We want to sell a desktop CNC engraving router to hobbyists, schools and small sign shops who cut wood, acrylic and circuit board at a bench. The ones they can buy now are either toys or too big for the room. It's driven from a PC over USB. Plan on 5,000 a year. Parts and assembly together should stay under 80 dollars, or we miss the shelf price.

Travel is 300 mm across, 180 mm front to back and 40 mm up and down, at 1,000 mm/min flat and 600 mm/min vertically. It has to take anything from thin circuit board to 15 mm stock, up to 2 kg, with clamps included. The cutters are the common ones with a 3.175 mm shank. Give the tool 60 W at 9,000 rpm and allow for 20 N of side force on it. On light engraving, a closed outline should meet itself within 0.1 mm. Everything runs off the 24 V, 5 A adapter we already stock. With all its motion and leads it must stay inside 500 x 500 mm of bench and 350 mm of height, and weigh under 7 kg so that one person can put it on a shelf. It lives indoors, among fine dust and chips.

We have our own mills, lathes, presses, laser, press brake, printers and assembly benches. Outside we can get moulding, casting, forging, extrusion, welding, springs, plating, woodwork and circuit boards from the usual suppliers.

**Design reasoning**

**What the cut asks for**

The cutter sees 20 N sideways. At the edge of a 3.175 mm shank that is 20 x 1.59 = 32 N mm, and a 60 W brushed motor of size 775 gives about 55 N mm at 9,000 rpm. It draws 2.5 A, which leaves half the adapter for three axis motors and the logic. A brushless spindle would need its own driver, and the 80 dollars don't allow that.

**Which part moves**

Either the gantry travels over a still table, or the table travels under a still gantry. A travelling gantry saves depth, but it needs a screw at each side or a bridge under the bed, and it drags the X motor's lead along. A travelling table sweeps 180 + 180 = 360 mm, which the 500 mm of bench allows. I fix the gantry. The Y and X motors then stand still, and only the leads of the Z motor and the spindle have to flex.

For the frame I compare welded steel tube with slotted aluminium. The nine members add up to 2.9 m. In 20 x 20 x 2 steel tube they weigh 3.3 kg; in 20 mm slotted 6063 profile, 168 mm² in section, 1.3 kg. Steel would take the machine from 6.1 to about 8.1 kg, over the limit, and its mounting faces would need machining after welding. So the frame is profile, extruded, sawn and anodised, 400 x 330 x 240 mm. Sixteen die-cast A380 brackets join it. Each upright gets three at its foot, and a moulded ABS brace whose screws stand 80 mm from the corner, against 18 mm on a bracket.

**Rods, and how far the tool gives**

Ground rods with ball bushes cost less than profiled rails and need no machined seat. X and Y use 10 mm rods in bought SK10 supports; 8 mm rods would bend (10/8)⁴ = 2.4 times as far. The Y rods are free over 296 mm. Table and work, 3.3 kg shared evenly, make them sag by less than 0.09 mm, even taken as one central load on free ends.

X is the soft axis. Its rods lie 66 mm apart and are free over 366 mm. With the tip at the table's surface, 108 mm below their middle, 20 N fore and aft puts 20/2 + 20 x 108/66 = 43 N on the lower rod and 23 N the other way on the upper. With rigidly held ends, FL³/192EI gives 0.11 and 0.06 mm, which is 0.3 mm at the tip. If the supports let the ends tilt freely it is four times that. Heavy cuts therefore need a light finishing pass. Thicker rods would help, at more mass and cost.

The carriage holds two LM10UU bushes end to end on each rod, so it is 58 mm wide. The holder runs on two 8 mm rods pressed through the carriage's flanges.

**Screws, and nuts that float**

A 0.25 N m NEMA 17 stepper on a 20-tooth, 2 mm belt gives 0.25 x 2π/0.04 = 39 N at stall and 0.2 mm a full step. On a Tr8 screw of 4 mm lead, at 35% efficiency, it gives about 135 N at stall and 0.02 mm a step. I rate it at 90 N. X and Y need at most 20 N of cut, 25 N of nut preload and a few newtons to accelerate; Z needs 20 N plus 5 N of weight. The screw wins on all three axes. At full feed it turns at 250 rpm.

Flexible couplings would lie in the path of the thrust. I put a helical one at 20 to 100 N/mm along its axis, an estimate still to be tested, so a 20 N cut could move the slide by 0.2 mm or more. I use rigid turned couplings, 14 x 25 mm, and let the motors' bearings take the thrust. Misalignment then has to go somewhere. At the top of Z the nut is about 50 mm from the motor's face, where a 6 mm screw root has a side stiffness of 3EI/L³, or about 300 N/mm. An error of 0.3 mm, less 0.15 mm of play in the thread, could push on a clamped nut with up to 45 N, twice the cut. So no nut is clamped: each axis's drive nut hangs on two shoulder screws and floats 0.5 mm each way, and a slot keeps it from turning.

On X and Y a second nut, 32 mm further on, is pushed by a spring. Its rate is 1.6 N/mm, and 15.5 mm of squeeze gives 25 N, more than the cut. Z has one nut, kept on its flank by the weight of holder and spindle.

The far ends of the X and Y screws run in 608 bearings that are free along the screw. Both motors sit on the same stamped 3 mm plate of 5052.

**Plastic where it pays**

At 5,000 a year moulds cost less than milling blocks. Sliders, braces and end blocks are ABS. An M5 screw at 0.7 N m clamps with about 700 N, which is 13 MPa under a 10 mm washer, so those screws have captive washers. Carriage, spindle holder and nut seat carry the drives, and two of them the spindle's heat, so they are PA6-GF30. That nylon swells in damp air, so carriage and holder take up their water before their seats are bored, 0.1 mm under the bushes' size.

The spindle goes up into a slit collar against three lugs, and one M4 screw pinches it. Against the lugs, the tip in its brass sleeve comes down to 10.5 mm above the table. For thin work the spindle is set 12 mm lower; the tip then passes 1.5 mm below the table's surface, and the collar still grips 20 mm of the motor's ring. The sleeve is 14 mm across: shaft and set screws measure 5 + 2 x 4 = 13 mm, and in a 9 mm sleeve the screws would stand up to 2 mm proud while it spins. The last millimetre sinks their edges too.

The table is one extrusion, 300 x 180 x 15 mm, with slots above for the clamps and below for sliders and nut seat. The clamp plates are die-cast.

**Board and leads**

The controller stands behind the two gantry beams on nylon standoffs, with an acrylic sheet between it and the chips. The spindle's 1.3 ohm would draw 18 A if switched straight on, so the firmware has to ramp it up. The Z lead and the spindle's wires hang in a free loop behind the gantry, which is cheaper than a drag chain. Clips in the frame's slots hold the rest clear of the table. On 15 mm stock the clamp nuts' wings stand 41 mm above it, and leads slung under the lower beam, 39 mm above it, would brush them. So two of the clips hold the X and Y leads up against this beam, 65 mm above the table. Leads and clips take up about 13 mm of the 65, which leaves 11 mm over the wings. The bends to the board's plugs run higher still.

**Putting it together**

Base first, then gantry and braces. The table gets its nut seat, Y screw and sliders upside down, then goes on with its first rod, and the second follows. The carriage is built up with Z motor, holder and spindle before the X rods go through it. Motor plates and end blocks are tightened with their slide run up close, which lines up the screw. Board and leads come last. For service, loosening one screw lets the spindle slide down and out, with Z at its top, the bit removed and its two wires pulled off.

**Check against the brief**

- Travel: met, 300 x 180 x 40 mm, but measured from stop to stop with nothing to spare, so a full-size job must start from the stops. X sits 4 mm left of the table's middle, so a 4 mm strip at the right isn't reached.
- Speed and thrust: met by calculation for the motors' torque, 90 N rated against under 50 N needed. The axial load and end play of their shafts must come from the maker, as the nut springs don't take up that play. If they don't suit, the screws need thrust bearings.
- Stock: met for holding it. The clamp bolts take 18 mm with a full wing nut, and the table carries 2 kg. On 15 mm stock the nuts' wings pass 11 mm under the clipped leads. The free loop is to be tested with the carriage at the right, where its slack may hang lower.
- Tool: 9,000 rpm and 3.175 mm shanks are met. 60 W at the cutter is missed: the motor draws that much, and its shaft gives about 52 W. Is that enough for the buyer? 60 W at the cutter takes 60,000/942 = 64 N mm, so a stronger motor. The 20 N is carried, with the give worked out above.
- Outline closing within 0.1 mm: to be tested. A full 20 N cut during hard acceleration can overcome the 25 N spring.
- Adapter: met at rated load, 3.7 A of 5 A; a jammed spindle relies on the adapter's cut-out. Whether that trips before motor and wires overheat is to be tested; if not, the board needs a current limit. The board's barrel jack and fuse aren't drawn yet.
- Space: met with the carriage near the middle: 447 mm wide, about 430 mm deep with the table forward and the loop behind, and 285 mm to the top of the Z motor. With the carriage at the right the loop is slack and bows out further, so the leads are to be tested there.
- Mass: met, 6.1 kg estimated against 7, which leaves 0.9 kg for the parts still missing.
- USB: to be tested. The board's socket, type B, opens to the left, away from the free loop's anchor. With the carriage at the left the loop hangs over that side, so whether it clears the plug and its cable is to be tested too.
- Dust: missed. The board's component side lies open, and the guides rely on their bushes' wipers, which are still to be tested.
- Cost: not costed. Parts and assembly have to be added up against the 80 dollars before release. The brushed spindle, plain rods, mouldings, shared profile and missing drag chain serve it.

Some weak spots remain, and I can't accept them all. A plunge of over 5 N lifts the holder through 0.26 mm of play, so Z must get a spring that presses the holder down harder than the cutter lifts it. There are no limit switches, and no stop button but the board's reset: a slide stalls against its stop, and at the right of X that stop is the coupling. It turns with the screw and can jam there, so a fixed stop must take its place, with a slightly shorter coupling to keep the 300 mm of travel. A latching stop button at the front must cut the 24 V to all four motors, and its release must restart none. That need is missed. To be worked out are a switch or relay that breaks 5 A of direct current, a board that stays off on release even if USB still feeds its logic, and a way for the lead to the front. The board's component side must get a cover. Its leads and the USB plug have to get in, the free loop passes about 15 mm over the board's top edge but only 9 mm above that height behind the heat sinks, and the drivers' cooling under the cover has to be tested.

**A spindle nobody can stop from the front**

The model that follows has neither the stop button nor the cover over the board's components, and its board still lacks the processor, the spindle's MOSFET, barrel jack, fuse and reset button. Z's spring and X's fixed stop are missing too. All of these hold up its release; the motor waits for the buyer's answer.

design.py (build123d, millimetres) builds the pieces and their assembly, and ends with product, the parts list, where each made piece names the folder of its shop programs. Its other words: bodies: what moves as one, the first standing still; joins: how the copies of a body hold; joints: a tree, each at 0 in the pose drawn; after: joints that move first; holds_by: the pair that keeps a setting, or hand, or load; stops: copies that meet at the end of a range; couples: gears, screws, belts and cables; cables: drawn only; order: each copy with the way it comes from, and how far; show: about six seconds of the product at work; comes_out: pulls right out; beside: lies by the product; in_place: wound, tied or threaded where it sits; carries: the load of its use; yearly: how many are made in a year; spec: the ratings, loads, sizes and flows of such a product; drives: what moves each axis; tools: tool points with their payload; unit: two parts of one bought reducer or screw. Part 1 of 3:

FILE: design.py
"""Desktop CNC engraving router, type fixed gantry, moving table, 300 x 180 x 40 mm of travel."""
import math
from collections import namedtuple

from build123d import *


# ---- Frame
PROFILE = 20
FRAME_W, FRAME_D, FRAME_H = 400, 330, 240
SLOT_W, SLOT_LIP, SLOT_ROOM, SLOT_WALL, SLOT_DEPTH = 6.2, 1.8, 11, 3.6, 6.5  # 20 series, slot 6
CORE_HOLE, PROFILE_R = 4.2, 1
POST_Y = 106.5
CROSS_L, POST_L = FRAME_W - 2 * PROFILE, FRAME_H - PROFILE
RAIL_X, END_Y, BASE_Z = (FRAME_W - PROFILE) / 2, (FRAME_D - PROFILE) / 2, PROFILE / 2
POST_FRONT, POST_BACK = POST_Y - PROFILE / 2, POST_Y + PROFILE / 2
BRACKET_LEG, BRACKET_W, BRACKET_T, BRACKET_HOLE = 28, 19.6, 3, 18
BRACKET_EAR, BRACKET_SLOPE, BRACKET_WEB = 6, 29.5, 2
BRACE_LEG, BRACE_TOE, BRACE_HEEL, BRACE_W, BRACE_HOLE = 88, 8, 68, 19.6, 80
BRACE_FLOOR, BRACE_CBORE = 4, 11
TRUSS_PITCH, TRUSS_WEB, TRUSS_BAND, TRUSS_FIRST, TRUSS_END = 13, 2.2, 15.5, 15, 72.4
M5_CLEAR, M4_CLEAR, M3_CLEAR = 5.5, 4.5, 3.4
M5_WASHER, M6_WASHER = (5.3, 10, 1), (6.4, 14, 1.6)  # captive washers: bore, outside, thickness
SLOT_NUT_L, SLOT_NUT_W, SLOT_NUT_NECK, SLOT_NUT_HEAD = 10, 6, 1.5, 2.8  # hammer nut for slot 6
LEAF_SPAN, LEAF_SOLE, LEAF_W, LEAF_T = 7.8, 4, 3, 0.25  # its spring leaf
DRAFT, BOSS_DRAFT, CAST_DRAFT, CAST_CORE_DRAFT = 0.5, 0.7, 1.5, 3  # mouldings and castings lean by these angles
LEAD_IN = 0.5

# ---- Guides, screws and motors
ROD_D, Z_ROD_D, ROD_PLAY = 10, 8, 0.03
BUSH_D, BUSH_L, Z_BUSH_D, Z_BUSH_L = 19, 29, 15, 17  # LM10UU and LM8SUU
BEARING_D, BEARING_W, BEARING_RING = 22, 7, 12.5  # 608
PRESS, ROD_PRESS = 0.08, 0.06  # seats in plastic are bored or reamed this much under size
NYLON_PRESS = 0.1  # bush seats in nylon, which swells: they are tighter, and bored once the moulding has taken up its water
AXIS_H = 20  # SK10 centre height, also of the screws and motors
SUPPORT_L, SUPPORT_T, SUPPORT_FOOT, SUPPORT_W, SUPPORT_H, SUPPORT_HOLES = 42, 14, 6, 18, 32.8, 32  # SK10
SUPPORT_SLIT, PINCH_Z, PINCH_SEAT, PINCH_CBORE = 1.5, 28.2, 4.5, 7.4
SCREW_D, SCREW_LEAD, SCREW_STARTS, SCREW_ROOT = 8, 4, 2, 6  # Tr8 x 4 (P2)
X_SCREW_L, Y_SCREW_L, Z_SCREW_L = 392, 316, 88
NUT_D, NUT_NOSE, NUT_FLANGE, NUT_FLATS, NUT_T, NUT_TAIL, NUT_PCD = 10.2, 10, 22, 13, 3.5, 1.5, 16  # flanged Tr8 nut
CREST_PLAY, FLANK_PLAY = 0.15, 0.08
# The couplings are rigid, and carry the thrust to the motors. So no nut is clamped: each floats sideways and follows its screw
SHOULDER_D, SHOULDER_L, SHOULDER_HEAD, SHOULDER_THREAD = 4, 4, (7, 3), 4  # two M3 shoulder screws hold each drive nut loosely to a wall
NUT_FLOAT, NUT_END_PLAY = 0.5, 0.1  # each way across the screw; under the shoulder screws' heads
NUT_WALL, NUT_KEY, NUT_FLOOR = SHOULDER_L - NUT_END_PLAY, NUT_FLATS / 2 + NUT_FLOAT, -NUT_FLANGE / 2 - NUT_FLOAT
NUT_SPAN = 8 * SCREW_LEAD  # from the drive nut of X or Y to its sprung nut
SPRING_WIRE, SPRING_D, SPRING_FREE, SPRING_FITTED, SPRING_COILS = 1.1, 12.6, 30, 14.5, 6  # its 25 N take up the backlash and end play of X and Y against a cut of 20 N
NUT_POCKET_L = NUT_T + NUT_SPAN + SPRING_FITTED
MOTOR_W, MOTOR_L, MOTOR_BELL, MOTOR_STACK = 42.3, 34, 9.5, 15.5  # NEMA 17
MOTOR_HOLES, MOTOR_PILOT, MOTOR_PILOT_H, MOTOR_THREAD = 31, 22, 2, 4.5
SHAFT_D, SHAFT_L, SHAFT_FLAT, ROTOR_D = 5, 20, 2, 26
PLATE_T, PLATE_HOLES, PLATE_EDGE, PLATE_R = 3.04, 24, 8, 4
PLATE_REACH = AXIS_H + PROFILE / 2
COUPLING_D, COUPLING_L, COUPLING_STEP, COUPLING_SET = 14, 25, 12.5, 4
COUPLING_GAPS, SHAFT_GAP = (3, 6, 9), 0.5  # from the faces of the X, Y and Z motors; between shaft and screw
BLOCK_R, BLOCK_T, BLOCK_FOOT, BLOCK_L, BLOCK_HOLES = 13.5, 14, 4.5, 50, 39
TAB_T, TAB_HOLES = 10, 12
WALL, RIB = 2.5, 3.4  # of the mouldings, which are cored from their hidden faces

# ---- Y axis
TABLE_L, TABLE_W, TABLE_T, TABLE_PITCH = 300, 180, 15, 45
TABLE_SLOT, TABLE_SKIN, TABLE_LIP = 8.2, 2.5, 3.3  # slot 8, for slide-in nuts and T-slot bolts
TEE_W, TEE_T, TEE_NECK, TEE_NECK_H, TABLE_NUT_L = 15, 4, 7.9, 3, 20  # their heads lie under both lips, and their square necks in the slot's mouth
TABLE_Y, Y_TRAVEL, Y_ROD_X = -10, 180, 100
SLIDER_H, SLIDER_L, SLIDER_W, SLIDER_FOOT, SLIDER_HOLES, SLIDER_R = 23, 30, 50, 4, 39, 12.5  # under the table
SEAT_L, SEAT_W, SEAT_MOUTH, SEAT_LAND = 58, 20, 13, 2.5  # nut seat; its mouth lies so far past the screw's axis
SEAT_H = SLIDER_H + SEAT_MOUTH
SEAT_KEY, SEAT_KEY_PLAY = (16, 2.4, 2.5), 0.15  # length, width and height of its keys
Y_AXIS_Z = PROFILE + AXIS_H
TABLE_Z = Y_AXIS_Z + SLIDER_H
Y_ROD_FREE = END_Y - SUPPORT_T / 2
SLIDER_SHIFT = TABLE_PITCH + SLIDER_L / 2 - (Y_ROD_FREE - Y_TRAVEL / 2)  # screws stand off centre for the full travel

# ---- X axis
X_AXIS_Y, X_AXIS_Z, X_ROD_Z = POST_FRONT - AXIS_H, 186, 33
BEAM_Z = (X_AXIS_Z - X_ROD_Z, FRAME_H - PROFILE / 2)
CARRIAGE_X, X_TRAVEL = -37, 300
CARRIAGE_W, CARRIAGE_H, CARRIAGE_BACK, CARRIAGE_FLANGE = 2 * BUSH_L, 96, 13.5, 10
CARRIAGE_TOP, CARRIAGE_BOTTOM, CARRIAGE_CHAMFER, CARRIAGE_R, CARRIAGE_DECK = 53.5, 42, 7, 3, 4
SCREW_HOLE, COUPLING_HOLE, SOLE_POCKET = 9.5, 19, 7.1
X_LEFT = -RAIL_X + SUPPORT_T / 2 + CARRIAGE_W / 2

# ---- Z axis and spindle
Z_OFFSET, Z_ROD_X, Z_TRAVEL = 32.5, 18, 40
SPACER_D, SPACER_L, SPACER_SEAT = 7, 18, 1.5
HOLDER_W, HOLDER_H, HOLDER_BACK, HOLDER_CHAMFER, HOLDER_DECK = 60, 35, 14.5, 17.5, 3
HOLDER_SLIT, HOLDER_SLIT_Y, HOLDER_NUT, HOLDER_RECESS = 3, 3, 18.5, (24.4, 16)
CLAMP_X, CLAMP_HEAD, CLAMP_NUT, CLAMP_END, CLAMP_CBORE = 26, -13, 17, 25, 7.6  # M4 pinch screw, from the spindle's axis
SPINDLE_OFFSET, SPINDLE_TURN, SPINDLE_DRAW = 44, -60, 48  # with Z at its top, it slides so far down its collar on its way out
LUG_W, LUG_T, LUG_REACH = 8, 2.5, 1.2  # three lugs in the collar's mouth seat the motor's flux ring
RING_Z, RING_L = 9, 32
SPINDLE_D, SPINDLE_RING, SPINDLE_L, SPINDLE_BOSS, SPINDLE_BOSS_H, SPINDLE_SHAFT = 42, 45, 67, 17.4, 5, 16  # size 775
SPINDLE_TAB, SPINDLE_STAKE = 16.5, (4, 1.2)
SLEEVE_D, SLEEVE_L, SLEEVE_GAP, SLEEVE_DEEP, SLEEVE_SET = 14, 22, 3.5, 13, 4  # wide enough to sink its set screws
BIT_D, BIT_L, BIT_ANGLE, CAP_D, CAP_L = 3.175, 30, 20, 4.6, 21  # 1/8 inch shank
Z_AXIS_Y = X_AXIS_Y - Z_OFFSET
SPINDLE_Y = Z_AXIS_Y - SPINDLE_OFFSET
HOLDER_Z = X_AXIS_Z - HOLDER_H / 2
SPINDLE_Z = HOLDER_Z + HOLDER_H - LUG_T - RING_L - RING_Z
SLEEVE_Z = SPINDLE_Z - SPINDLE_BOSS_H - SLEEVE_GAP
BIT_Z = SLEEVE_Z - SLEEVE_DEEP

# ---- Controller
BOARD_X, BOARD_Z = -11, sum(BEAM_Z) / 2
BOARD_W, BOARD_H, BOARD_T, BOARD_R, BOARD_HOLE = 100, 90, 1.6, 3, 5.3  # its edges lie behind the beams
BOARD_HOLES = (87, BEAM_Z[1] - BEAM_Z[0])
COVER, COVER_T, COVER_R = (146, 92), 3, 3
STANDOFF_AF, STANDOFF_L, STANDOFF_STUD, STANDOFF_THREAD = 8, 10, 8, 7.5
BOARD_Y = POST_BACK + COVER_T + STANDOFF_L
SOCKET_Y, SOCKET_X, SPINDLE_SOCKET_X = -38, (-31, -9, 13), 32.5
DRIVER_Y, DRIVER, DRIVER_STRIPS, DRIVER_SINK = -23.5, (20.3, 15.2, 1.6), 11, 6
XH, VH, PH = (12.4, 5.8, 7), (7.9, 8.5, 9.5), (16, 6.5, 6)  # JST housings: length, width, height
SOCKET_WALL, PLUG_PROUD, PLUG_GRIP, PH_PITCH, VH_PITCH, VH_HOLE = 0.8, 2.5, 0.04, 2, 3.96, 1.7
SOCKET_BOARD_T = 0.8
USB, USB_Y = (16, 12, 11), 5  # type B socket: length, width, height; its place along the board's edge

# ---- What comes with the machine
CLAMP_L, CLAMP_W, CLAMP_T, CLAMP_R, CLAMP_NOSE = 50, 20, 9, 2, (8, 4.5)
CLAMP_SLOT, CLAMP_SLOT_X, CLAMP_JACK_X = (23, 6.6), -3, 18
CLAMP_HEIGHT, T_BOLT_L, JACK_L, M6_HEAD, WING_NUT_H = 18, 40, 25, 4, 7.8
CHUCK_D, CHUCK_L, CHUCK_NUT_D, CHUCK_NUT_L, COLLET_D, COLLET_L = 16, 35, 19, 12, 11.5, 18  # ER11
CHUCK_SET, CHUCK_GROOVE, CUTTER_OUT = 6, 15, 18
CASE, CASE_WALL, CASE_PITCH, CASE_BITS = (60, 46, 7), 1.2, 5.4, 10

UP = (Align.CENTER, Align.CENTER, Align.MIN)
X, Y, Z = Vector(1, 0, 0), Vector(0, 1, 0), Vector(0, 0, 1)
SIDES = (-1, 1)


def lean(depth, angle=DRAFT):
    return depth * math.tan(math.radians(angle))


def place(at, z=Z, x=X):
    return Plane(origin=Vector(at), x_dir=x, z_dir=z).location


def outline(points, plane=Plane.XY, radius=0):
    """A closed polygon on a plane, with rounded corners if a radius is given."""
    with BuildSketch() as sketch:
        with BuildLine():
            Polyline(*points, close=True)
        make_face()
        if radius:
            fillet(sketch.vertices(), radius)
    face = sketch.face()
    return plane * (face if face.normal_at().Z > 0 else -face)


def mirrored(half):
    """The points of a right half, followed by their mirror image."""
    return [*half, *((-x, y) for x, y in reversed(half) if x)]


def spin(points, mode=Mode.ADD, at=Location()):
    """Revolves a half section of (radius, z) points about Z, at a place."""
    revolve(at * outline(points, Plane.XZ), Axis(at.position, Plane(at).z_dir), mode=mode)


def tube(bore, d, z0, z1, edge=0):
    """The half section of a tube or bar, with its outer edges broken."""
    rim = [(d / 2 - edge, z0), (d / 2, z0 + edge), (d / 2, z1 - edge), (d / 2 - edge, z1)] if edge else [(d / 2, z0), (d / 2, z1)]
    return [(bore / 2, z0), *rim, (bore / 2, z1)]


def seat(d, depth, far_end=False):
    """The half section of a bore that starts at z = 0 with a lead-in."""
    end = [(d / 2, depth - LEAD_IN), (d / 2 + LEAD_IN, depth)] if far_end else [(d / 2, depth)]
    return [(0, 0), (d / 2 + LEAD_IN, 0), (d / 2, LEAD_IN), *end, (0, depth)]


def cone(d, z0, z1, angle=DRAFT):
    """The half section of a cored hole or a boss: d across at z0, narrowing toward z1."""
    return [(0, z0), (d / 2, z0), (d / 2 - lean(abs(z1 - z0), angle), z1), (0, z1)]


# ---------------------------------------------------------------- Frame
def make_profile(length):
    half, face = SLOT_ROOM / 2, PROFILE / 2
    slot = mirrored([(half - SLOT_DEPTH + SLOT_WALL, face - SLOT_DEPTH), (half, face - SLOT_WALL), (half, face - SLOT_LIP), (SLOT_W / 2, face - SLOT_LIP), (SLOT_W / 2, face + 1)])
    with BuildPart() as part:
        with BuildSketch():
            RectangleRounded(PROFILE, PROFILE, PROFILE_R)
            Circle(CORE_HOLE / 2, mode=Mode.SUBTRACT)
            with PolarLocations(0, 4):
                Polygon(*slot, align=None, mode=Mode.SUBTRACT)
        extrude(amount=length)
    return part.part


def make_side_rail():
    return make_profile(FRAME_D)


def make_cross_member():
    return make_profile(CROSS_L)


def make_upright():
    return make_profile(POST_L)


def on_legs(points):
    """Points given along the bracket's two legs, in its own X and Z: Z bisects the corner."""
    return [((u - v) / math.sqrt(2), (u + v) / math.sqrt(2)) for u, v in points]


BRACKET_PARTING = BRACKET_LEG / math.sqrt(2)


def make_corner_bracket():
    leg, ear, t = BRACKET_LEG, BRACKET_EAR, BRACKET_T
    side = mirrored(on_legs([(1, 0), (leg, 0), (leg, ear), (BRACKET_SLOPE - ear, ear)]))
    inner = BRACKET_W / 2 - BRACKET_WEB
    with BuildPart() as part:
        extrude(outline(side, Plane.XZ), amount=BRACKET_W / 2, both=True)
        drafted = mirrored([(BRACKET_W / 2 - lean(BRACKET_PARTING, CAST_DRAFT), 0), (BRACKET_W / 2, BRACKET_PARTING), (BRACKET_W / 2 - lean(ear, CAST_CORE_DRAFT), BRACKET_PARTING + ear)])
        extrude(outline(drafted, Plane.YZ), amount=leg, both=True, mode=Mode.INTERSECT)
        with BuildPart(mode=Mode.SUBTRACT) as pocket:  # between the two gussets
            with BuildSketch(Plane.XZ) as vee:
                Polygon(*on_legs([(t, t), (2 * leg, t), (t, 2 * leg)]), align=None)
                fillet(vee.vertices().sort_by(Axis.Y)[0], 1.5)
            extrude(amount=BRACKET_W, both=True)
            extrude(outline(mirrored([(inner - lean(BRACKET_PARTING, CAST_CORE_DRAFT), 0), (inner + lean(ear, CAST_CORE_DRAFT), BRACKET_PARTING + ear)]), Plane.YZ), amount=leg, both=True, mode=Mode.INTERSECT)
            fillet([e for e in pocket.edges() if abs(e.center().Y) > 1 and e.center().Z < BRACKET_PARTING], 0.7)
        with BuildPart():  # a lug on each leg locates it in the slot
            extrude(outline(on_legs([(4, 0), (5.4, -1.4), (7.8, -1.4), (9.4, 0), (9.4, 1), (4, 1)]), Plane.XZ), amount=SLOT_W, both=True)
            mirror(about=Plane.YZ)
            extrude(outline(mirrored([(2.5, 0), (2.5 + lean(8, CAST_CORE_DRAFT), 8)]), Plane.YZ), amount=leg, both=True, mode=Mode.INTERSECT)
        for opening in bracket_openings():
            add(opening, mode=Mode.SUBTRACT)
    return part.part


def bracket_openings():
    """The two screw slots, cored along the bisector."""
    middle = (BRACKET_HOLE - BRACKET_T / 2) / math.sqrt(2)
    with BuildPart(mode=Mode.PRIVATE) as pins:
        with BuildSketch(Plane(origin=(0, 0, BRACKET_PARTING), x_dir=X, z_dir=-Z)):
            with GridLocations(2 * middle, 0, 2, 1):
                RectangleRounded(7.1, 6.4, 2.6)
        extrude(amount=13, taper=CAST_CORE_DRAFT)
    return pins.solids()


def truss_windows():
    """Cells of a square lattice, cut to a band along the brace."""
    middle = (BRACE_LEG + BRACE_TOE + BRACE_HEEL) / 2
    low, high, cell = middle - TRUSS_BAND / 2, middle + TRUSS_BAND / 2, TRUSS_PITCH - TRUSS_WEB
    with BuildSketch(Plane.XY.offset(-BRACE_W / 2), mode=Mode.PRIVATE) as windows:
        rows = [TRUSS_FIRST + TRUSS_PITCH * (k - 0.5) for k in range(6)]
        with Locations(*[(middle + s * TRUSS_PITCH / 2 - y, y) for y in rows for s in SIDES]):
            Rectangle(cell, cell)
        Polygon((low, 0), (high, 0), (0, high), (0, low), align=None, mode=Mode.INTERSECT)
        with Locations((4, 4)):
            Rectangle(TRUSS_END - 4, TRUSS_END - 4, align=Align.MIN, mode=Mode.INTERSECT)
    return windows.sketch


def make_brace():
    side = [(BRACE_HEEL, 0), (BRACE_LEG, 0), (BRACE_LEG, BRACE_TOE), (BRACE_TOE, BRACE_LEG), (0, BRACE_LEG), (0, BRACE_HEEL)]
    with BuildPart() as part:
        extrude(outline(side), amount=BRACE_W / 2, taper=DRAFT)
        windows = extrude(truss_windows(), amount=BRACE_W / 2, taper=DRAFT, mode=Mode.PRIVATE)
        add(mirror(windows, Plane.XY, mode=Mode.PRIVATE), mode=Mode.SUBTRACT)
        mirror(about=Plane.XY)
        for at in BRACE_SCREWS:
            spin(brace_hole(BRACE_LEG), Mode.SUBTRACT, at)
    return part.part


BRACE_SCREWS = [place((BRACE_HOLE, 0, 0), Y, X), place((0, BRACE_HOLE, 0), X, Y)]


def brace_hole(top):
    return [(0, 0), (M5_CLEAR / 2, 0), (M5_CLEAR / 2, BRACE_FLOOR), (BRACE_CBORE / 2, BRACE_FLOOR), (BRACE_CBORE / 2 + lean(top - BRACE_FLOOR), top), (0, top)]


def make_slot_nut():
    """An M5 drop-in nut; two rounded corners let it make a quarter turn, the other two stop it.
    Its leaf, 0.5 higher when free, presses on the slot's floor, so that it stays where it is put"""
    back = -SLOT_LIP - SLOT_NUT_HEAD
    with BuildPart() as part:
        with BuildSketch(Plane.XY.offset(back)) as plan:
            Rectangle(SLOT_NUT_W, SLOT_NUT_L)
            fillet([v for v in plan.vertices() if v.X * v.Y > 0], SLOT_NUT_W / 2)
        extrude(amount=SLOT_NUT_HEAD)
        spin([(0, back), (SLOT_NUT_L / 2 - 0.7, back), (SLOT_NUT_L / 2 - 0.7 + SLOT_NUT_HEAD, -SLOT_LIP), (0, -SLOT_LIP)], Mode.INTERSECT)
        spin(tube(0, SLOT_NUT_W - 0.1, -SLOT_LIP, SLOT_NUT_NECK - SLOT_LIP))
        Hole(5 / 2)
        bow = mirrored([(LEAF_SOLE / 2, -SLOT_DEPTH), (LEAF_SPAN / 2, back)])
        with BuildSketch(Plane.YZ):
            add(outline(bow))
            add(outline([(y, z + LEAF_T) for y, z in bow]), mode=Mode.SUBTRACT)
        extrude(amount=LEAF_W / 2, both=True)
    return part.part


def make_table_nut():
    """An M5 slide-in nut, which enters from the table's end. It can neither turn nor pass the slot's mouth"""
    back = -TABLE_LIP - TEE_T
    half = [(TEE_W / 2 - 2, back), (TEE_W / 2, back + 2), (TEE_W / 2, -TABLE_LIP), (TEE_NECK / 2, -TABLE_LIP), (TEE_NECK / 2, TEE_NECK_H - TABLE_LIP)]
    with BuildPart() as part:
        extrude(outline(mirrored(half), Plane.YZ), amount=TABLE_NUT_L / 2, both=True)
        Hole(5 / 2)
    return part.part


# ---------------------------------------------------------------- Fasteners
def make_cap_screw(d, length):
    """ISO 4762."""
    head, key = {3: (5.5, 2.5), 4: (7, 3), 5: (8.5, 4)}[d]
    with BuildPart() as part:
        spin([(0, -length), (0.38 * d, -length), (d / 2, 0.12 * d - length), (d / 2, 0), (head / 2, 0), (head / 2, 0.9 * d), (head / 2 - 0.08 * d, d), (0, d)])
        with BuildSketch(Plane.XY.offset(d)):
            RegularPolygon(key / 2, 6, major_radius=False)
        extrude(amount=-0.55 * d, mode=Mode.SUBTRACT)
    return part.part


def make_washer_screw(length):
    """An M5 cap screw whose washer is captive; z = 0 is the washer's face."""
    _, outside, thickness = M5_WASHER
    with BuildPart() as part:
        add(Pos(0, 0, thickness) * make_cap_screw(5, length))
        Cylinder(outside / 2, thickness, align=UP)
    return part.part


def make_nut_screw():
    """An M3 shoulder screw; z = 0 is the shoulder's face, which tightens on the nut's flange"""
    head, height = SHOULDER_HEAD
    with BuildPart() as part:
        spin([(0, -SHOULDER_THREAD), (1.15, -SHOULDER_THREAD), (1.5, 0.35 - SHOULDER_THREAD), (1.5, 0), (0, 0)])
        Cylinder(SHOULDER_D / 2, SHOULDER_L, align=UP)
        spin(tube(0, head, SHOULDER_L, SHOULDER_L + height, 0.1))
        with BuildSketch(Plane.XY.offset(SHOULDER_L + height)):
            RegularPolygon(2 / 2, 6, major_radius=False)
        extrude(amount=-2, mode=Mode.SUBTRACT)
    return part.part


def make_standoff():
    """Its M5 stud holds the board's cover, and the board is screwed to its head"""
    with BuildPart() as part:
        with BuildSketch():
            RegularPolygon(STANDOFF_AF / 2, 6, major_radius=False)
        extrude(amount=STANDOFF_L)
        spin(tube(0, 5, STANDOFF_L - STANDOFF_THREAD, STANDOFF_L), Mode.SUBTRACT)
        spin([(0, -STANDOFF_STUD), (2, -STANDOFF_STUD), (2.5, 0.5 - STANDOFF_STUD), (2.5, 0), (0, 0)])
    return part.part


def make_button_screw(length):
    """ISO 7380, M3."""
    with BuildPart() as part:
        with BuildSketch(Plane.XZ):
            with BuildLine():
                Polyline((1.2, 1.65), (0, 1.65), (0, -length), (1.15, -length), (1.5, 0.35 - length), (1.5, 0), (2.85, 0), (2.85, 0.25))
                RadiusArc((2.85, 0.25), (1.2, 1.65), -3.2)
            make_face()
        revolve(axis=Axis.Z)
        with BuildSketch(Plane.XY.offset(1.65)):
            RegularPolygon(1, 6, major_radius=False)
        extrude(amount=-1, mode=Mode.SUBTRACT)
    return part.part


COUPLING_SET_L, SLEEVE_SET_L = 3, 4


def make_set_screw(length):
    """ISO 4026, M3."""
    with BuildPart() as part:
        spin([(0, -length), (1.15, -length), (1.5, 0.35 - length), (1.5, 0), (0, 0)])
        with BuildSketch():
            RegularPolygon(1.5 / 2, 6, major_radius=False)
        extrude(amount=-1.2, mode=Mode.SUBTRACT)
    return part.part


SQUARE_NUT = (7, 2.2)


def make_square_nut():
    """DIN 562, M4."""
    with BuildPart() as part:
        Box(SQUARE_NUT[0], *SQUARE_NUT, align=UP)
        Hole(4 / 2)
    return part.part


def make_ring(bore, d, length, edge=0):
    """Spacers, springs, rods and bearing rings."""
    with BuildPart() as part:
        spin(tube(bore, d, 0, length, edge))
    return part.part


# ---------------------------------------------------------------- Guides
def make_rod(d, length):
    return make_ring(0, d - ROD_PLAY, length, 0.6)


def make_linear_bush(bore, d, length):
    """A ball bush with its two circlip grooves and sunken wipers."""
    r, groove = d / 2, 0.12 * length
    half = [(bore / 2, 0.6), (r - 1, 0.6), (r - 1, 0), (r - 0.3, 0), (r, 0.3), (r, groove), (r - 0.5, groove), (r - 0.5, groove + 1.2), (r, groove + 1.2)]
    with BuildPart() as part:
        spin([*half, *((x, length - z) for x, z in reversed(half))])
    return part.part


def make_rod_support():
    """SK10."""
    foot, body = SUPPORT_L / 2, SUPPORT_W / 2
    with BuildPart() as part:
        with BuildSketch(Plane.XZ) as side:
            add(outline(mirrored([(foot, 0), (foot, SUPPORT_FOOT), (body, SUPPORT_FOOT), (body, SUPPORT_H)])))
            fillet([v for v in side.vertices() if v.Y > 1], 0.5)
        extrude(amount=SUPPORT_T / 2, both=True)
        with GridLocations(SUPPORT_HOLES, 0, 2, 1):
            Hole(M5_CLEAR / 2)
        spin(seat(ROD_D, SUPPORT_T, True), Mode.SUBTRACT, SUPPORT_BORE)
        with Locations((0, 0, AXIS_H)):
            Box(SUPPORT_SLIT, SUPPORT_T, SUPPORT_H, align=UP, mode=Mode.SUBTRACT)
        spin([(0, -body), (2, -body), (2, 0), (M4_CLEAR / 2, 0), (M4_CLEAR / 2, PINCH_SEAT), (PINCH_CBORE / 2, PINCH_SEAT), (PINCH_CBORE / 2, body), (0, body)], Mode.SUBTRACT, SUPPORT_PINCH)
    return part.part


SUPPORT_BORE, SUPPORT_PINCH = place((0, -SUPPORT_T / 2, AXIS_H), Y, X), place((0, 0, PINCH_Z), X, Y)


def pedestal(foot_l, foot_t, height, radius):
    """The end view of a foot that carries a round barrel."""
    with BuildSketch(Plane.XZ, mode=Mode.PRIVATE) as view:
        add(outline(mirrored([(foot_l / 2, 0), (foot_l / 2 - lean(foot_t, 1), foot_t), (radius + lean(height - foot_t), foot_t), (radius - lean(radius), height + radius)])))
        fillet(view.vertices().group_by(Axis.Y)[-1], radius - 0.3)
        fillet([v for v in view.vertices() if abs(v.Y - foot_t) < 0.01], 0.6)
    return view.sketch


def core_pocket(face, depth):
    extrude(face, amount=depth, taper=DRAFT, mode=Mode.SUBTRACT)


def under_barrel(plane, half, floor, height, radius):
    """The room between a foot and its barrel."""
    with BuildSketch(plane, mode=Mode.PRIVATE) as room:
        with Locations((0, floor)):
            Rectangle(2 * half, height - floor, align=(Align.CENTER, Align.MIN))
        with Locations((0, height)):
            Circle(radius, mode=Mode.SUBTRACT)
        top = height - math.sqrt(radius**2 - (half - 1.8) ** 2)
        with Locations((0, top)):
            Rectangle(4 * half, height, align=(Align.CENTER, Align.MIN), mode=Mode.SUBTRACT)
        fillet(room.vertices(), 0.8)
    return room.sketch


def foot_holes(places, thickness):
    """Cored holes for M5 screws, wider toward the heads."""
    for at in places:
        spin(cone(M5_CLEAR, 0, thickness, -1), Mode.SUBTRACT, Pos(at))


def end_face(length):
    """The +Y end of a piece, looking in."""
    return Plane.XZ.offset(-length / 2)


SLIDER_BORE = place((0, SLIDER_L / 2, SLIDER_H), -Y, X)


def make_slider():
    with BuildPart() as part:
        extrude(pedestal(SLIDER_W, SLIDER_FOOT, SLIDER_H, SLIDER_R), amount=SLIDER_L / 2, both=True)
        core_pocket(under_barrel(end_face(SLIDER_L), SLIDER_R - WALL, SLIDER_FOOT, SLIDER_H, SLIDER_R), SLIDER_L - WALL)
        spin(seat(BUSH_D - PRESS, BUSH_L), Mode.SUBTRACT, SLIDER_BORE)
        spin(tube(0, BUSH_D - 3, 0, SLIDER_L), Mode.SUBTRACT, SLIDER_BORE)
        foot_holes([(s * SLIDER_HOLES / 2, SLIDER_SHIFT) for s in SIDES], SLIDER_FOOT)
    return part.part


def nut_opening(at):
    """Cores a drive nut's wall, which lies under z = 0 of a place. The nut's tail and its screws' shoulders float in it; its slot keeps the nut from turning"""
    with BuildSketch(Plane(at * Rot(180, 0, 0)), mode=Mode.PRIVATE) as opening:
        Circle(NUT_D / 2 + NUT_FLOAT)
        SlotCenterToCenter(NUT_PCD, SHOULDER_D + 2 * NUT_FLOAT)
    extrude(opening.sketch, amount=NUT_WALL, taper=-1, mode=Mode.SUBTRACT)


def nut_pocket(at, mouth):
    """The room in which two nuts float, above z = 0 of a place, open toward its +X, and long enough for them with their spring free.
    The drive nut's wall stays square, the sides key the sprung nut, and the far wall seats the spring"""
    floor, key = NUT_FLOOR, NUT_KEY + lean(mouth - NUT_FLOOR)
    far = lambda x: NUT_POCKET_L + lean(x + SPRING_D / 2, 2 * DRAFT)
    with BuildPart(mode=Mode.PRIVATE) as core:
        extrude(outline([(floor, -NUT_KEY), (mouth, -key), (mouth, key), (floor, NUT_KEY)], Plane(at)), amount=far(mouth))
        extrude(at * outline([(floor, 0), (mouth, 0), (mouth, far(mouth)), (floor, far(floor))], Plane.XZ), amount=NUT_FLATS, both=True, mode=Mode.INTERSECT)
    return core.part


SEAT_WALL = place((0, NUT_WALL - SEAT_L / 2, SLIDER_H), Y, Z)


def seat_relief():
    """Drafts the drive nut's wall between two square lands, on which the flange slides"""
    wedge = [(NUT_FLOOR, 1), (NUT_FLOOR, 0), (SEAT_MOUTH, -lean(SEAT_MOUTH - NUT_FLOOR, 2 * DRAFT)), (SEAT_MOUTH, 1)]
    return extrude(SEAT_WALL * outline(wedge, Plane.XZ), amount=NUT_KEY - SEAT_LAND, both=True, mode=Mode.PRIVATE)


def make_nut_seat():
    """Carries the Y nuts under the table"""
    with BuildPart() as part:
        with BuildSketch(Plane.XZ) as view:
            add(outline(mirrored([(SLIDER_W / 2, 0), (SLIDER_W / 2 - lean(SLIDER_FOOT, 1), SLIDER_FOOT), (SEAT_W / 2, SLIDER_FOOT), (SEAT_W / 2 - lean(SEAT_H - SLIDER_FOOT), SEAT_H)])))
            fillet(view.vertices().group_by(Axis.Y)[-1], 1)
        extrude(amount=SEAT_L / 2, both=True)
        under_floor = mirrored([(SEAT_W / 2 - WALL, SLIDER_FOOT), (SEAT_W / 2 - WALL, SLIDER_H + NUT_FLOOR - WALL)])
        for turn in (0, 180):
            core_pocket(Rot(0, 0, turn) * outline(under_floor, end_face(SEAT_L), 1), (SEAT_L - WALL) / 2)
        add(nut_pocket(SEAT_WALL, SEAT_MOUTH), mode=Mode.SUBTRACT)
        add(seat_relief(), mode=Mode.SUBTRACT)
        nut_opening(SEAT_WALL)
        spin(cone(SCREW_HOLE, SEAT_L / 2, SEAT_L / 2 - 2 * WALL), Mode.SUBTRACT, place((0, 0, SLIDER_H), Y, X))
        foot_holes([(s * SLIDER_HOLES / 2, 0) for s in SIDES], SLIDER_FOOT)
        with BuildSketch(Plane(origin=(0, 0, 0), x_dir=X, z_dir=-Z)):  # two keys lie in the slot's mouth, and hand the thrust to the table
            with GridLocations(0, TABLE_SLOT - SEAT_KEY_PLAY - SEAT_KEY[1], 1, 2):
                Rectangle(*SEAT_KEY[:2])
        extrude(amount=SEAT_KEY[2], taper=1)
    return part.part


BLOCK_BORE = place((0, BLOCK_T / 2, AXIS_H), -Y, X)


def make_y_end_block():
    with BuildPart() as part:
        extrude(pedestal(BLOCK_L, BLOCK_FOOT, AXIS_H, BLOCK_R), amount=BLOCK_T / 2, both=True)
        core_pocket(under_barrel(end_face(BLOCK_T), BLOCK_R - WALL, WALL + 0.5, AXIS_H, BLOCK_R), BLOCK_T - WALL)
        spin(seat(BEARING_D - PRESS, BEARING_W), Mode.SUBTRACT, BLOCK_BORE)
        spin(cone(BEARING_D - 2, BEARING_W, BLOCK_T - WALL, 1), Mode.SUBTRACT, BLOCK_BORE)
        spin(tube(0, SCREW_D + 2, 0, BLOCK_T), Mode.SUBTRACT, BLOCK_BORE)
        foot_holes([(s * BLOCK_HOLES / 2, 0) for s in SIDES], BLOCK_FOOT)
    return part.part


def make_x_end_block():
    end = PLATE_REACH + PROFILE / 2
    with BuildPart() as part:
        with BuildSketch() as plan:
            Circle(BLOCK_R + 0.5)
            Rectangle(end, 2 * BLOCK_R + 1, align=(Align.MIN, Align.CENTER))
            fillet(plan.vertices().group_by(Axis.X)[-1], 2)
        extrude(amount=TAB_T, taper=1)
        with BuildSketch(Plane(origin=(0, 0, TAB_T), x_dir=X, z_dir=-Z)) as room:  # the screw heads lie in this pocket
            with Locations((BLOCK_R - 3, 0)):
                Rectangle(end - WALL - BLOCK_R + 3, 2 * BLOCK_R + 1 - 2 * WALL, align=(Align.MIN, Align.CENTER))
            Circle(BLOCK_R + 0.5, mode=Mode.SUBTRACT)
            fillet(room.vertices(), 0.8)
        extrude(amount=TAB_T - BLOCK_FOOT, taper=1, mode=Mode.SUBTRACT)
        spin(seat(BEARING_D - PRESS, BEARING_W), Mode.SUBTRACT)
        spin(tube(0, BEARING_D - 3, 0, BEARING_W + 0.8), Mode.SUBTRACT)
        Hole(SCREW_D / 2 + 1)
        foot_holes([(PLATE_REACH, s * TAB_HOLES / 2) for s in SIDES], BLOCK_FOOT)
    return part.part


TABLE_TOP_SLOTS = [TABLE_PITCH * (k - 1.5) for k in range(4)]
TABLE_BOTTOM_SLOTS = [TABLE_PITCH * k for k in (-1, 0, 1)]


def make_table():
    face, edge = TABLE_T / 2, TABLE_W / 2
    skin, lip = face - TABLE_SKIN, face - TABLE_LIP
    slot = mirrored([(7.8, -skin), (7.8, -2), (11.8, 2), (11.8, skin), (7, skin), (7, lip), (TABLE_SLOT / 2, lip), (TABLE_SLOT / 2, face + 1)])
    side_slot = mirrored([(3, edge - 8), (skin, edge - 6), (skin, edge - 2.2), (3.5, edge - 2.2), (3.5, edge + 1)])
    with BuildPart() as part:
        with BuildSketch():
            RectangleRounded(TABLE_W, TABLE_T, 0.5)
            with Locations(*[(y, 0) for y in TABLE_TOP_SLOTS]):
                Polygon(*slot, align=None, mode=Mode.SUBTRACT)
            with Locations(*[(y, 0) for y in TABLE_BOTTOM_SLOTS]):
                Polygon(*slot, align=None, rotation=180, mode=Mode.SUBTRACT)
            with PolarLocations(0, 2, start_angle=90):
                Polygon(*side_slot, align=None, mode=Mode.SUBTRACT)
        extrude(amount=TABLE_L)
    return part.part


# ---------------------------------------------------------------- Carriage and spindle holder
CARRIAGE_LEFT = Plane.YZ.offset(-CARRIAGE_W / 2)
CARRIAGE_BORES = [place((-CARRIAGE_W / 2, 0, s * X_ROD_Z), X, Y) for s in SIDES]
CARRIAGE_WALL = place((NUT_WALL - CARRIAGE_W / 2, 0, 0), X, Y)
CARRIAGE_RODS = [place((s * Z_ROD_X, -Z_OFFSET, -CARRIAGE_H / 2)) for s in SIDES]
BUSH_CLEAR = ((10, 39.5), (5.2, 44.8))  # the slant that a pocket's floor keeps beside a bush, as y and z
MOTOR_CORNERS = [(sx * MOTOR_HOLES / 2, sy * MOTOR_HOLES / 2) for sy in SIDES for sx in SIDES]


def deck_underside(x):
    """The height of the face on which the Z motor's screws bear."""
    return CARRIAGE_H / 2 - CARRIAGE_DECK - lean(x + CARRIAGE_W / 2)


def carriage_plan(front):
    half, c = CARRIAGE_W / 2, CARRIAGE_CHAMFER
    back, fore = (lambda x: CARRIAGE_BACK - lean(x + half)), (lambda x: -front + lean(x + half))
    return [(-half, back(-half)), (-half, c - front), (c - half, fore(c - half)), (half - c, fore(half - c)), (half, c - front), (half, back(half))]


def carriage_opening(start):
    """The mouth of the C, and the channels under its top deck: one core, drawn to the left."""
    half, top, inner = CARRIAGE_W / 2, CARRIAGE_H / 2, CARRIAGE_H / 2 - CARRIAGE_FLANGE
    front, bar = 2 - CARRIAGE_TOP, Z_ROD_D / 2 + 2.2
    with BuildPart(mode=Mode.PRIVATE) as core:
        extrude(outline([(start, -inner), (-CARRIAGE_BACK, -inner), (-CARRIAGE_BACK, inner), (start, inner)], CARRIAGE_LEFT), amount=CARRIAGE_W, taper=DRAFT)
        with BuildPart():
            deck, rib = top - CARRIAGE_DECK, top - 5.5
            (low_y, low), (high_y, high) = BUSH_CLEAR
            extrude(outline([(front, 0), (-CARRIAGE_BACK, 0), (-CARRIAGE_BACK, inner), (-low_y, low), (-low_y + (low_y - high_y) * (deck - low) / (high - low), deck), (bar - Z_OFFSET, deck), (bar - Z_OFFSET, rib), (-bar - Z_OFFSET, rib), (-bar - Z_OFFSET, deck), (front, deck)], CARRIAGE_LEFT), amount=CARRIAGE_W - WALL, taper=DRAFT)
            corner = half - CARRIAGE_CHAMFER - WALL * math.sqrt(2) + 2
            extrude(outline([(corner - 5, front - 5), (half + 5, front - 5), (half + 5, front + half + 5 - corner)]), amount=top, both=True, mode=Mode.SUBTRACT)
    return core.part


def carriage_sole_pocket():
    """Cores the bottom flange from below, round the rod bosses"""
    half, c, front = CARRIAGE_W / 2 - WALL, CARRIAGE_CHAMFER - 1.5, WALL + 0.3 - CARRIAGE_BOTTOM
    back = -BUSH_CLEAR[1][0]
    boss_x, boss_y = Z_ROD_X - Z_ROD_D / 2 - WALL, Z_ROD_D / 2 + WALL - Z_OFFSET
    with BuildPart(mode=Mode.PRIVATE) as core:
        extrude(outline(mirrored([(boss_x + 3.2, front), (boss_x + 3.2, front + 1.6), (boss_x, front + 4.8), (boss_x, boss_y - 3), (boss_x + 3, boss_y), (half - 5, boss_y), (half - 2.5, boss_y - 2.5), (half - 2.5, front + c + 1), (half + 0.4, front + c + 1), (half + 0.4, back)]), Plane.XY.offset(-CARRIAGE_H / 2), 0.8), amount=SOLE_POCKET, taper=1)
        extrude(outline([*((-y, -z) for y, z in BUSH_CLEAR), (0, -BUSH_CLEAR[1][1]), (0, -BUSH_CLEAR[0][1])], Plane.YZ), amount=CARRIAGE_W, both=True, mode=Mode.SUBTRACT)
    return core.part


def carriage_back_pockets():
    """Core the two rear edges from behind"""
    (low_y, low), (high_y, high) = BUSH_CLEAR
    with BuildPart(mode=Mode.PRIVATE) as cores:
        with BuildSketch(Plane.XZ.offset(-CARRIAGE_BACK - 1)):
            with GridLocations((CARRIAGE_W - WALL) / 2, low + high, 2, 2):
                RectangleRounded((CARRIAGE_W - 3 * WALL) / 2, high - low - 0.2, 1)
        extrude(amount=CARRIAGE_BACK + 1 - high_y, taper=1)
        extrude(outline([(0, -high), (high_y, -high), (low_y, -low), (low_y, low), (high_y, high), (0, high)], Plane.YZ), amount=CARRIAGE_W, both=True, mode=Mode.SUBTRACT)
    return cores.part


def carriage_nut_pocket():
    """Open to the back"""
    return nut_pocket(CARRIAGE_WALL, CARRIAGE_BACK + 1)


def make_carriage():
    half, top = CARRIAGE_W / 2, CARRIAGE_H / 2
    with BuildPart() as part:
        extrude(outline(carriage_plan(CARRIAGE_TOP)), amount=top)
        extrude(outline(carriage_plan(CARRIAGE_BOTTOM)), amount=-top)
        fillet([e for e in part.edges() if e.center().Y > 0 and abs(e.center().Z) > top - 0.01 and abs(e.center().X) < 1], CARRIAGE_R)
        add(carriage_opening(-2 * CARRIAGE_TOP), mode=Mode.SUBTRACT)
        add(carriage_sole_pocket(), mode=Mode.SUBTRACT)
        # The back is cored from the left, to even walls
        for s in SIDES:
            at = Plane(CARRIAGE_LEFT.location * Rot(0, 0, 90 - 90 * s))
            core_pocket(under_barrel(at, CARRIAGE_BACK - WALL + 0.3, NUT_KEY + WALL - 0.3, X_ROD_Z, BUSH_D / 2 + WALL), CARRIAGE_W - WALL)
        add(carriage_back_pockets(), mode=Mode.SUBTRACT)
        add(carriage_nut_pocket(), mode=Mode.SUBTRACT)
        nut_opening(CARRIAGE_WALL)
        spin(cone(SCREW_HOLE, half, half - 2 * WALL), Mode.SUBTRACT, place((0, 0, 0), X, Y))
        for at in CARRIAGE_BORES:
            spin(seat(BUSH_D - NYLON_PRESS, CARRIAGE_W, True), Mode.SUBTRACT, at)
        for at in CARRIAGE_RODS:
            spin(seat(Z_ROD_D - ROD_PLAY - ROD_PRESS, CARRIAGE_H), Mode.SUBTRACT, at)
        for at, d, z0, z1 in CARRIAGE_HOLES:
            spin(cone(d, z0, z1), Mode.SUBTRACT, Pos(at))
    return part.part


# Holes in the flanges: place, diameter, from z, to z. Four seat the motor's spacers, and the last two pass its rear screws and their driver
CARRIAGE_HOLES = [((0, -Z_OFFSET, 0), COUPLING_HOLE, CARRIAGE_H / 2, CARRIAGE_H / 2 - 6.5),
                  *[((x, y - Z_OFFSET, 0), M3_CLEAR + 0.1, CARRIAGE_H / 2, CARRIAGE_H / 2 - CARRIAGE_DECK - 1) for x, y in MOTOR_CORNERS],
                  *[((x, y - Z_OFFSET, 0), SPACER_D + 0.2, CARRIAGE_H / 2, CARRIAGE_H / 2 - SPACER_SEAT) for x, y in MOTOR_CORNERS],
                  ((0, -Z_OFFSET, 0), SCREW_D + 2, -CARRIAGE_H / 2, 1 + CARRIAGE_FLANGE - CARRIAGE_H / 2),
                  *[((x, y - Z_OFFSET, 0), 6, -CARRIAGE_H / 2, 1 + CARRIAGE_FLANGE - CARRIAGE_H / 2) for x, y in MOTOR_CORNERS[2:]]]
HOLDER_WALL = place((0, 0, HOLDER_NUT), -Z, Y)
HOLDER_CLAMP = place((CLAMP_X, -SPINDLE_OFFSET, HOLDER_H / 2), Y, X)
HOLDER_NUT_SLOT = (HOLDER_W / 2 - CLAMP_X + SQUARE_NUT[0] / 2 + 0.1, SQUARE_NUT[1] + 0.2, SQUARE_NUT[0] + 0.2)


def holder_plan(inset=0):
    half, c = HOLDER_W / 2 - inset, HOLDER_CHAMFER - inset * (2 - math.sqrt(2))
    front = -SPINDLE_OFFSET - half
    return mirrored([(half - c, front), (half, front + c), (half, HOLDER_BACK - inset)])


def holder_slit():
    gap = mirrored([(HOLDER_SLIT / 2 + lean(HOLDER_H), 0), (HOLDER_SLIT / 2, HOLDER_H)])
    return extrude(Pos(0, HOLDER_SLIT_Y - SPINDLE_OFFSET) * outline(gap, Plane.YZ), amount=HOLDER_W / 2 + 3, mode=Mode.PRIVATE)


def clamp_counterbore(reach):
    return cone(CLAMP_CBORE, CLAMP_HEAD, -reach, -1)


def rib(start, end, width, z0):
    """A drafted rib that hangs from the holder's deck down to z0."""
    middle, way = (Vector(start) + Vector(end)) / 2, Vector(end) - Vector(start)
    with BuildSketch(Plane(origin=middle + Z * HOLDER_H, x_dir=way, z_dir=-Z), mode=Mode.PRIVATE) as plan:
        Rectangle(way.length, width)
    extrude(plan.sketch, amount=HOLDER_H - z0, taper=DRAFT, mode=Mode.SUBTRACT)

def make_spindle_holder(stock=0):
    """With stock, it is the moulding: so much is left on the spindle's bore, and the pinch screw's hole isn't drilled yet."""
    half, centre, bore = HOLDER_W / 2, Vector(0, -SPINDLE_OFFSET), SPINDLE_RING / 2
    with BuildPart() as part:
        extrude(outline(holder_plan()), amount=HOLDER_H, taper=DRAFT)
        with BuildPart(mode=Mode.SUBTRACT):  # hollow underneath, less the spindle's collar, ribs and bosses
            extrude(outline(holder_plan(WALL)), amount=HOLDER_H - HOLDER_DECK, taper=DRAFT)
            spin(cone(SPINDLE_RING + 2 * WALL, HOLDER_H, 0, BOSS_DRAFT), Mode.SUBTRACT, Pos(centre))  # the collar grips over the holder's whole height
            for angle in (180, 225, 270, 315):
                way = X.rotate(Axis.Z, angle)
                rib(centre + way * (bore - 2), centre + way * (half + 1), RIB, 0)
            for y, width, z0 in ((HOLDER_SLIT_Y, HOLDER_SLIT + 2 * WALL + 0.6, 0), (CLAMP_HEAD + 2, 4.4, 10), (CLAMP_NUT - 1.4, 4.4, 10)):
                rib(centre + (12, y), centre + (half + 1, y), width, z0)
            rib(centre + (-12, CLAMP_NUT), centre + (-half - 1, CLAMP_NUT), RIB, 0)
            rib((0, -HOLDER_RECESS[0] / 2 - WALL), (0, HOLDER_BACK), HOLDER_RECESS[1] + 2 * WALL - 1, HOLDER_NUT)
            for s in SIDES:
                spin(cone(Z_BUSH_D + 2 * WALL, HOLDER_H, 0, BOSS_DRAFT), Mode.SUBTRACT, Pos(s * Z_ROD_X, 0))
                rib((s * (Z_ROD_X + 5), 0), (s * (half + 1), 0), 13, 0)
                rib((s * Z_ROD_X, 0), centre + (s * 5, 0), RIB, 0)
        spin(cone(2 * (bore - stock), 0, HOLDER_H - LUG_T, BOSS_DRAFT if stock else 0), Mode.SUBTRACT, Pos(centre))
        with BuildSketch(Plane(origin=centre + Z * (HOLDER_H - LUG_T))):  # the collar's mouth, with its lugs
            Circle(bore + 0.1)
            with PolarLocations(bore, 3, start_angle=90):
                Rectangle(2 * LUG_REACH, LUG_W, mode=Mode.SUBTRACT)
        extrude(amount=LUG_T, taper=-1, mode=Mode.SUBTRACT)
        spin(cone(2 * (bore + LEAD_IN), 0, 2 * LEAD_IN, 45), Mode.SUBTRACT, Pos(centre))
        add(holder_slit(), mode=Mode.SUBTRACT)
        for s in SIDES:
            spin(seat(Z_BUSH_D - NYLON_PRESS, HOLDER_H, True), Mode.SUBTRACT, Pos(s * Z_ROD_X, 0))
        with BuildSketch(Plane(origin=Z * HOLDER_H, x_dir=Y, z_dir=-Z)):  # takes the nut's screws, and the coupling at the top of travel
            RectangleRounded(*HOLDER_RECESS, 4)
        extrude(amount=HOLDER_H - HOLDER_NUT - NUT_WALL, taper=DRAFT, mode=Mode.SUBTRACT)
        nut_opening(HOLDER_WALL)
        spin(clamp_counterbore(HOLDER_W), Mode.SUBTRACT, HOLDER_CLAMP)
        if not stock:
            spin([(0, CLAMP_HEAD), (M4_CLEAR / 2, CLAMP_HEAD), (M4_CLEAR / 2, CLAMP_END - lean(M4_CLEAR / 2, 31)), (0, CLAMP_END)], Mode.SUBTRACT, HOLDER_CLAMP)
        with Locations((half, CLAMP_NUT - SPINDLE_OFFSET, HOLDER_H / 2)):  # the slot holds the nut by two flats, against a rib
            Box(*HOLDER_NUT_SLOT, align=(Align.MAX, Align.MIN, Align.CENTER), mode=Mode.SUBTRACT)
    return part.part


# ---------------------------------------------------------------- Drives
def make_motor_plate():
    with BuildPart() as part:
        with BuildSketch() as plan:
            with Locations((0, MOTOR_W / 2)):
                Rectangle(MOTOR_W, MOTOR_W / 2 + PLATE_REACH + PLATE_EDGE, align=(Align.CENTER, Align.MAX))
            fillet(plan.vertices(), PLATE_R)
            for at, d in PLATE_PUNCHES:
                with Locations(at):
                    Circle(d / 2, mode=Mode.SUBTRACT)
        extrude(amount=PLATE_T)
    return part.part


PLATE_PUNCHES = [((0, 0), MOTOR_PILOT + 0.3), *[(at, M3_CLEAR) for at in MOTOR_CORNERS], *[((s * PLATE_HOLES / 2, -PLATE_REACH), M5_CLEAR) for s in SIDES]]
COUPLING_SETS = [(COUPLING_SET, SHAFT_FLAT), (COUPLING_L - COUPLING_SET, SCREW_D / 2)]  # height, and the radius at which the tip bears
BORE_PLAY, BORE_EDGE, REAM_STOCK, REAM_SHORT = 0.03, 0.3, 0.2, 0.6


def stepped_sleeve(d, length, small, large, deep):
    """The half section of a sleeve with two reamed bores; the large one enters from the top and ends in its drill's point."""
    r, a, b, drill = d / 2, (small + BORE_PLAY) / 2, (large + BORE_PLAY) / 2, (large - REAM_STOCK) / 2
    floor = length - deep - REAM_SHORT
    return [(a + BORE_EDGE, 0), (r - LEAD_IN, 0), (r, LEAD_IN), (r, length - LEAD_IN), (r - LEAD_IN, length), (b + BORE_EDGE, length), (b, length - BORE_EDGE),
            (b, length - deep), (drill, length - deep), (drill, floor), (a, floor - lean(drill - a, 31)), (a, BORE_EDGE)]


COUPLING = (COUPLING_D, COUPLING_L, SHAFT_D, SCREW_D, COUPLING_L - COUPLING_STEP)


def make_coupling():
    with BuildPart() as part:
        spin(stepped_sleeve(*COUPLING))
        for z, _ in COUPLING_SETS:
            spin(tube(0, 3, 0, COUPLING_D), Mode.SUBTRACT, place((0, 0, z), X, Y))
    return part.part


def make_lead_screw(length, crest_play=0, flank_play=0):
    """One lead of the rolled thread, repeated along the length. With play, it is the room inside a nut."""
    pitch, root, out = SCREW_LEAD / SCREW_STARTS, SCREW_ROOT / 2 + crest_play, SCREW_D / 2 + crest_play + 0.2
    narrow = pitch / 4 - lean((SCREW_D - SCREW_ROOT) / 4 - crest_play, 15) - flank_play
    wide = narrow + lean(out - root, 15)
    with BuildPart() as lead:
        Cylinder(SCREW_D / 2 + crest_play, SCREW_LEAD, align=UP)
        groove = sweep(outline([(root, -narrow), (out, -wide), (out, wide), (root, narrow)], Plane.XZ), Edge.make_helix(SCREW_LEAD, SCREW_LEAD, (root + out) / 2), is_frenet=True, mode=Mode.PRIVATE)
        with Locations(*[(0, 0, k * pitch) for k in range(-SCREW_STARTS - 1, SCREW_STARTS + 1)]):
            add(groove, mode=Mode.SUBTRACT)
    ends = lead.faces().filter_by(GeomType.PLANE).sort_by(Axis.Z)
    flanks = [Pos(0, 0, z) * face for z in range(0, length, SCREW_LEAD) for face in lead.faces() if face not in ends]
    return Solid(Shell([ends[0], *flanks, Pos(0, 0, length - SCREW_LEAD) * ends[-1]]))


def make_lead_nut():
    """Its nose points to +Z; z = 0 is the flange's face on that side. Two flats key it."""
    room = make_lead_screw(5 * SCREW_LEAD, CREST_PLAY, FLANK_PLAY)
    with BuildPart() as part:
        spin(tube(0, NUT_D, -NUT_T - NUT_TAIL, NUT_NOSE, 0.3))
        with BuildSketch():
            Circle(NUT_FLANGE / 2)
            Rectangle(NUT_FLANGE, NUT_FLATS, mode=Mode.INTERSECT)
            with GridLocations(NUT_PCD, 0, 2, 1):
                Circle(3 / 2, mode=Mode.SUBTRACT)
        extrude(amount=-NUT_T)
        add(Pos(0, 0, -2 * SCREW_LEAD) * room, mode=Mode.SUBTRACT)
    return part.part


def make_nut_spring():
    return make_ring(SPRING_D - 2 * SPRING_WIRE, SPRING_D, SPRING_FITTED)


MOTOR_BEARING, MOTOR_BEARING_W, MOTOR_WALL = 16, 5, 2  # 625
STACK_TOP, STACK_BOTTOM = -MOTOR_BELL, -MOTOR_BELL - MOTOR_STACK


def motor_block(z0, z1, corner):
    half = MOTOR_W / 2
    extrude(outline(mirrored([(half - corner, -half), (half, corner - half), (half, half - corner), (half - corner, half)]), Plane.XY.offset(z0), 1.5), amount=z1 - z0)


def make_stepper_front_bell():
    with BuildPart() as part:
        motor_block(STACK_TOP, 0, 3.5)
        spin(tube(0, MOTOR_PILOT, 0, MOTOR_PILOT_H))
        spin(tube(MOTOR_BEARING + 4, 37.6, STACK_TOP, -MOTOR_WALL - 1), Mode.SUBTRACT)
        spin(tube(0, MOTOR_BEARING + 4, STACK_TOP, -MOTOR_BEARING_W), Mode.SUBTRACT)
        spin(tube(0, MOTOR_BEARING, STACK_TOP, 0), Mode.SUBTRACT)
        Hole(SHAFT_D / 2 + 1.5)
        with Locations(*MOTOR_CORNERS):
            Hole(3 / 2)
    return part.part


def make_stepper_stator():
    with BuildPart() as part:
        motor_block(STACK_BOTTOM, STACK_TOP, 6)
        with BuildSketch(Plane.XY.offset(STACK_BOTTOM)):
            Circle(18.5)
            Circle(ROTOR_D / 2 + 1.2, mode=Mode.SUBTRACT)
            with PolarLocations(0, 8):
                Rectangle(MOTOR_W, 4, align=(Align.MIN, Align.CENTER), mode=Mode.SUBTRACT)
            with PolarLocations(0, 4, start_angle=22.5, angular_range=180):
                Rectangle(ROTOR_D + 4, 1.6)
            Circle(ROTOR_D / 2 + 0.12)
            with Locations(*MOTOR_CORNERS):
                Circle(1.6)
        extrude(amount=MOTOR_STACK, mode=Mode.SUBTRACT)
    return part.part


def make_stepper_windings():
    middle = (STACK_TOP + STACK_BOTTOM) / 2
    with BuildPart() as part:
        for k in range(8):
            way = X.rotate(Axis.Z, 45 * k)
            with BuildSketch(Plane(origin=way * 14.4 + Z * middle, x_dir=Z, z_dir=way)):
                RectangleRounded(MOTOR_STACK + 6, 10, 3)
                Rectangle(MOTOR_STACK, 4, mode=Mode.SUBTRACT)
            extrude(amount=3.2)
        spin(tube(30.5, 33.5, STACK_BOTTOM - 3.8, STACK_BOTTOM - 2.6))
    return part.part


def make_stepper_rear_bell():
    """With the four tie screws that hold the motor together."""
    with BuildPart() as part:
        motor_block(-MOTOR_L, STACK_BOTTOM, 3.5)
        spin(tube(MOTOR_BEARING + 4, 37.6, MOTOR_WALL - MOTOR_L, STACK_BOTTOM), Mode.SUBTRACT)
        spin(tube(0, MOTOR_BEARING + 4, 1 + MOTOR_BEARING_W - MOTOR_L, STACK_BOTTOM), Mode.SUBTRACT)
        spin(tube(0, MOTOR_BEARING, 1 - MOTOR_L, STACK_BOTTOM), Mode.SUBTRACT)
        Hole(SHAFT_D / 2 + 2)
        for at in MOTOR_CORNERS:
            spin([(0, -MOTOR_L), (3.1, -MOTOR_L), (3.1, 2.4 - MOTOR_L), (2.6, 2.4 - MOTOR_L), (2.6, 1 - MOTOR_L), (1.6, 0.3 - MOTOR_L), (0, 0.2 - MOTOR_L)], Mode.SUBTRACT, Pos(at))
            spin(tube(0, 3, STACK_BOTTOM, -MOTOR_THREAD - 0.4), at=Pos(at))
        with BuildSketch(Plane.XY.offset(-MOTOR_L)):
            with Locations(*MOTOR_CORNERS):
                Rectangle(3, 0.7, rotation=45)
                Rectangle(0.7, 3, rotation=45)
        extrude(amount=1.6, mode=Mode.SUBTRACT)
    return part.part


def make_stepper_rotor():
    middle, r = (STACK_TOP + STACK_BOTTOM) / 2, ROTOR_D / 2
    with BuildPart() as part:
        spin(tube(0, SHAFT_D, 0.8 - MOTOR_L, SHAFT_L, 0.3))
        spin([(0, STACK_BOTTOM), (r, STACK_BOTTOM), (r, middle - 1), (r - 1.5, middle - 1), (r - 1.5, middle + 1), (r, middle + 1), (r, STACK_TOP), (0, STACK_TOP)])
        spin(tube(0, 7, 1 + MOTOR_BEARING_W - MOTOR_L, -MOTOR_BEARING_W))
        with Locations((SHAFT_FLAT, 0, 5)):
            Box(SHAFT_D, SHAFT_D, SHAFT_L, align=(Align.MIN, Align.CENTER, Align.MIN), mode=Mode.SUBTRACT)
    return part.part


def make_stepper_bearing():
    return make_ring(SHAFT_D + 0.04, MOTOR_BEARING, MOTOR_BEARING_W, 0.3)


def make_socket(size):
    """A shrouded header that opens toward +Z, with a keyway in one wall."""
    length, width, height = size
    with BuildPart() as part:
        Box(length, width, height, align=UP)
        with Locations((0, 0, 1.5)):
            Box(length - 2 * SOCKET_WALL, width - 2 * SOCKET_WALL, height, align=UP, mode=Mode.SUBTRACT)
        with Locations((0, -width / 2, 3)):
            Box(length / 3 + 0.2, width / 2, height, align=UP, mode=Mode.SUBTRACT)
    return part.part


def make_stepper_socket_board():
    """The small board that carries the motor's socket, in the socket's coordinates."""
    with BuildPart() as part:
        with Locations((0, PH[1] / 2, 0)):
            Box(PH[0], SOCKET_BOARD_T, PH[2] - 1, align=(Align.CENTER, Align.MIN, Align.MIN))
    return part.part
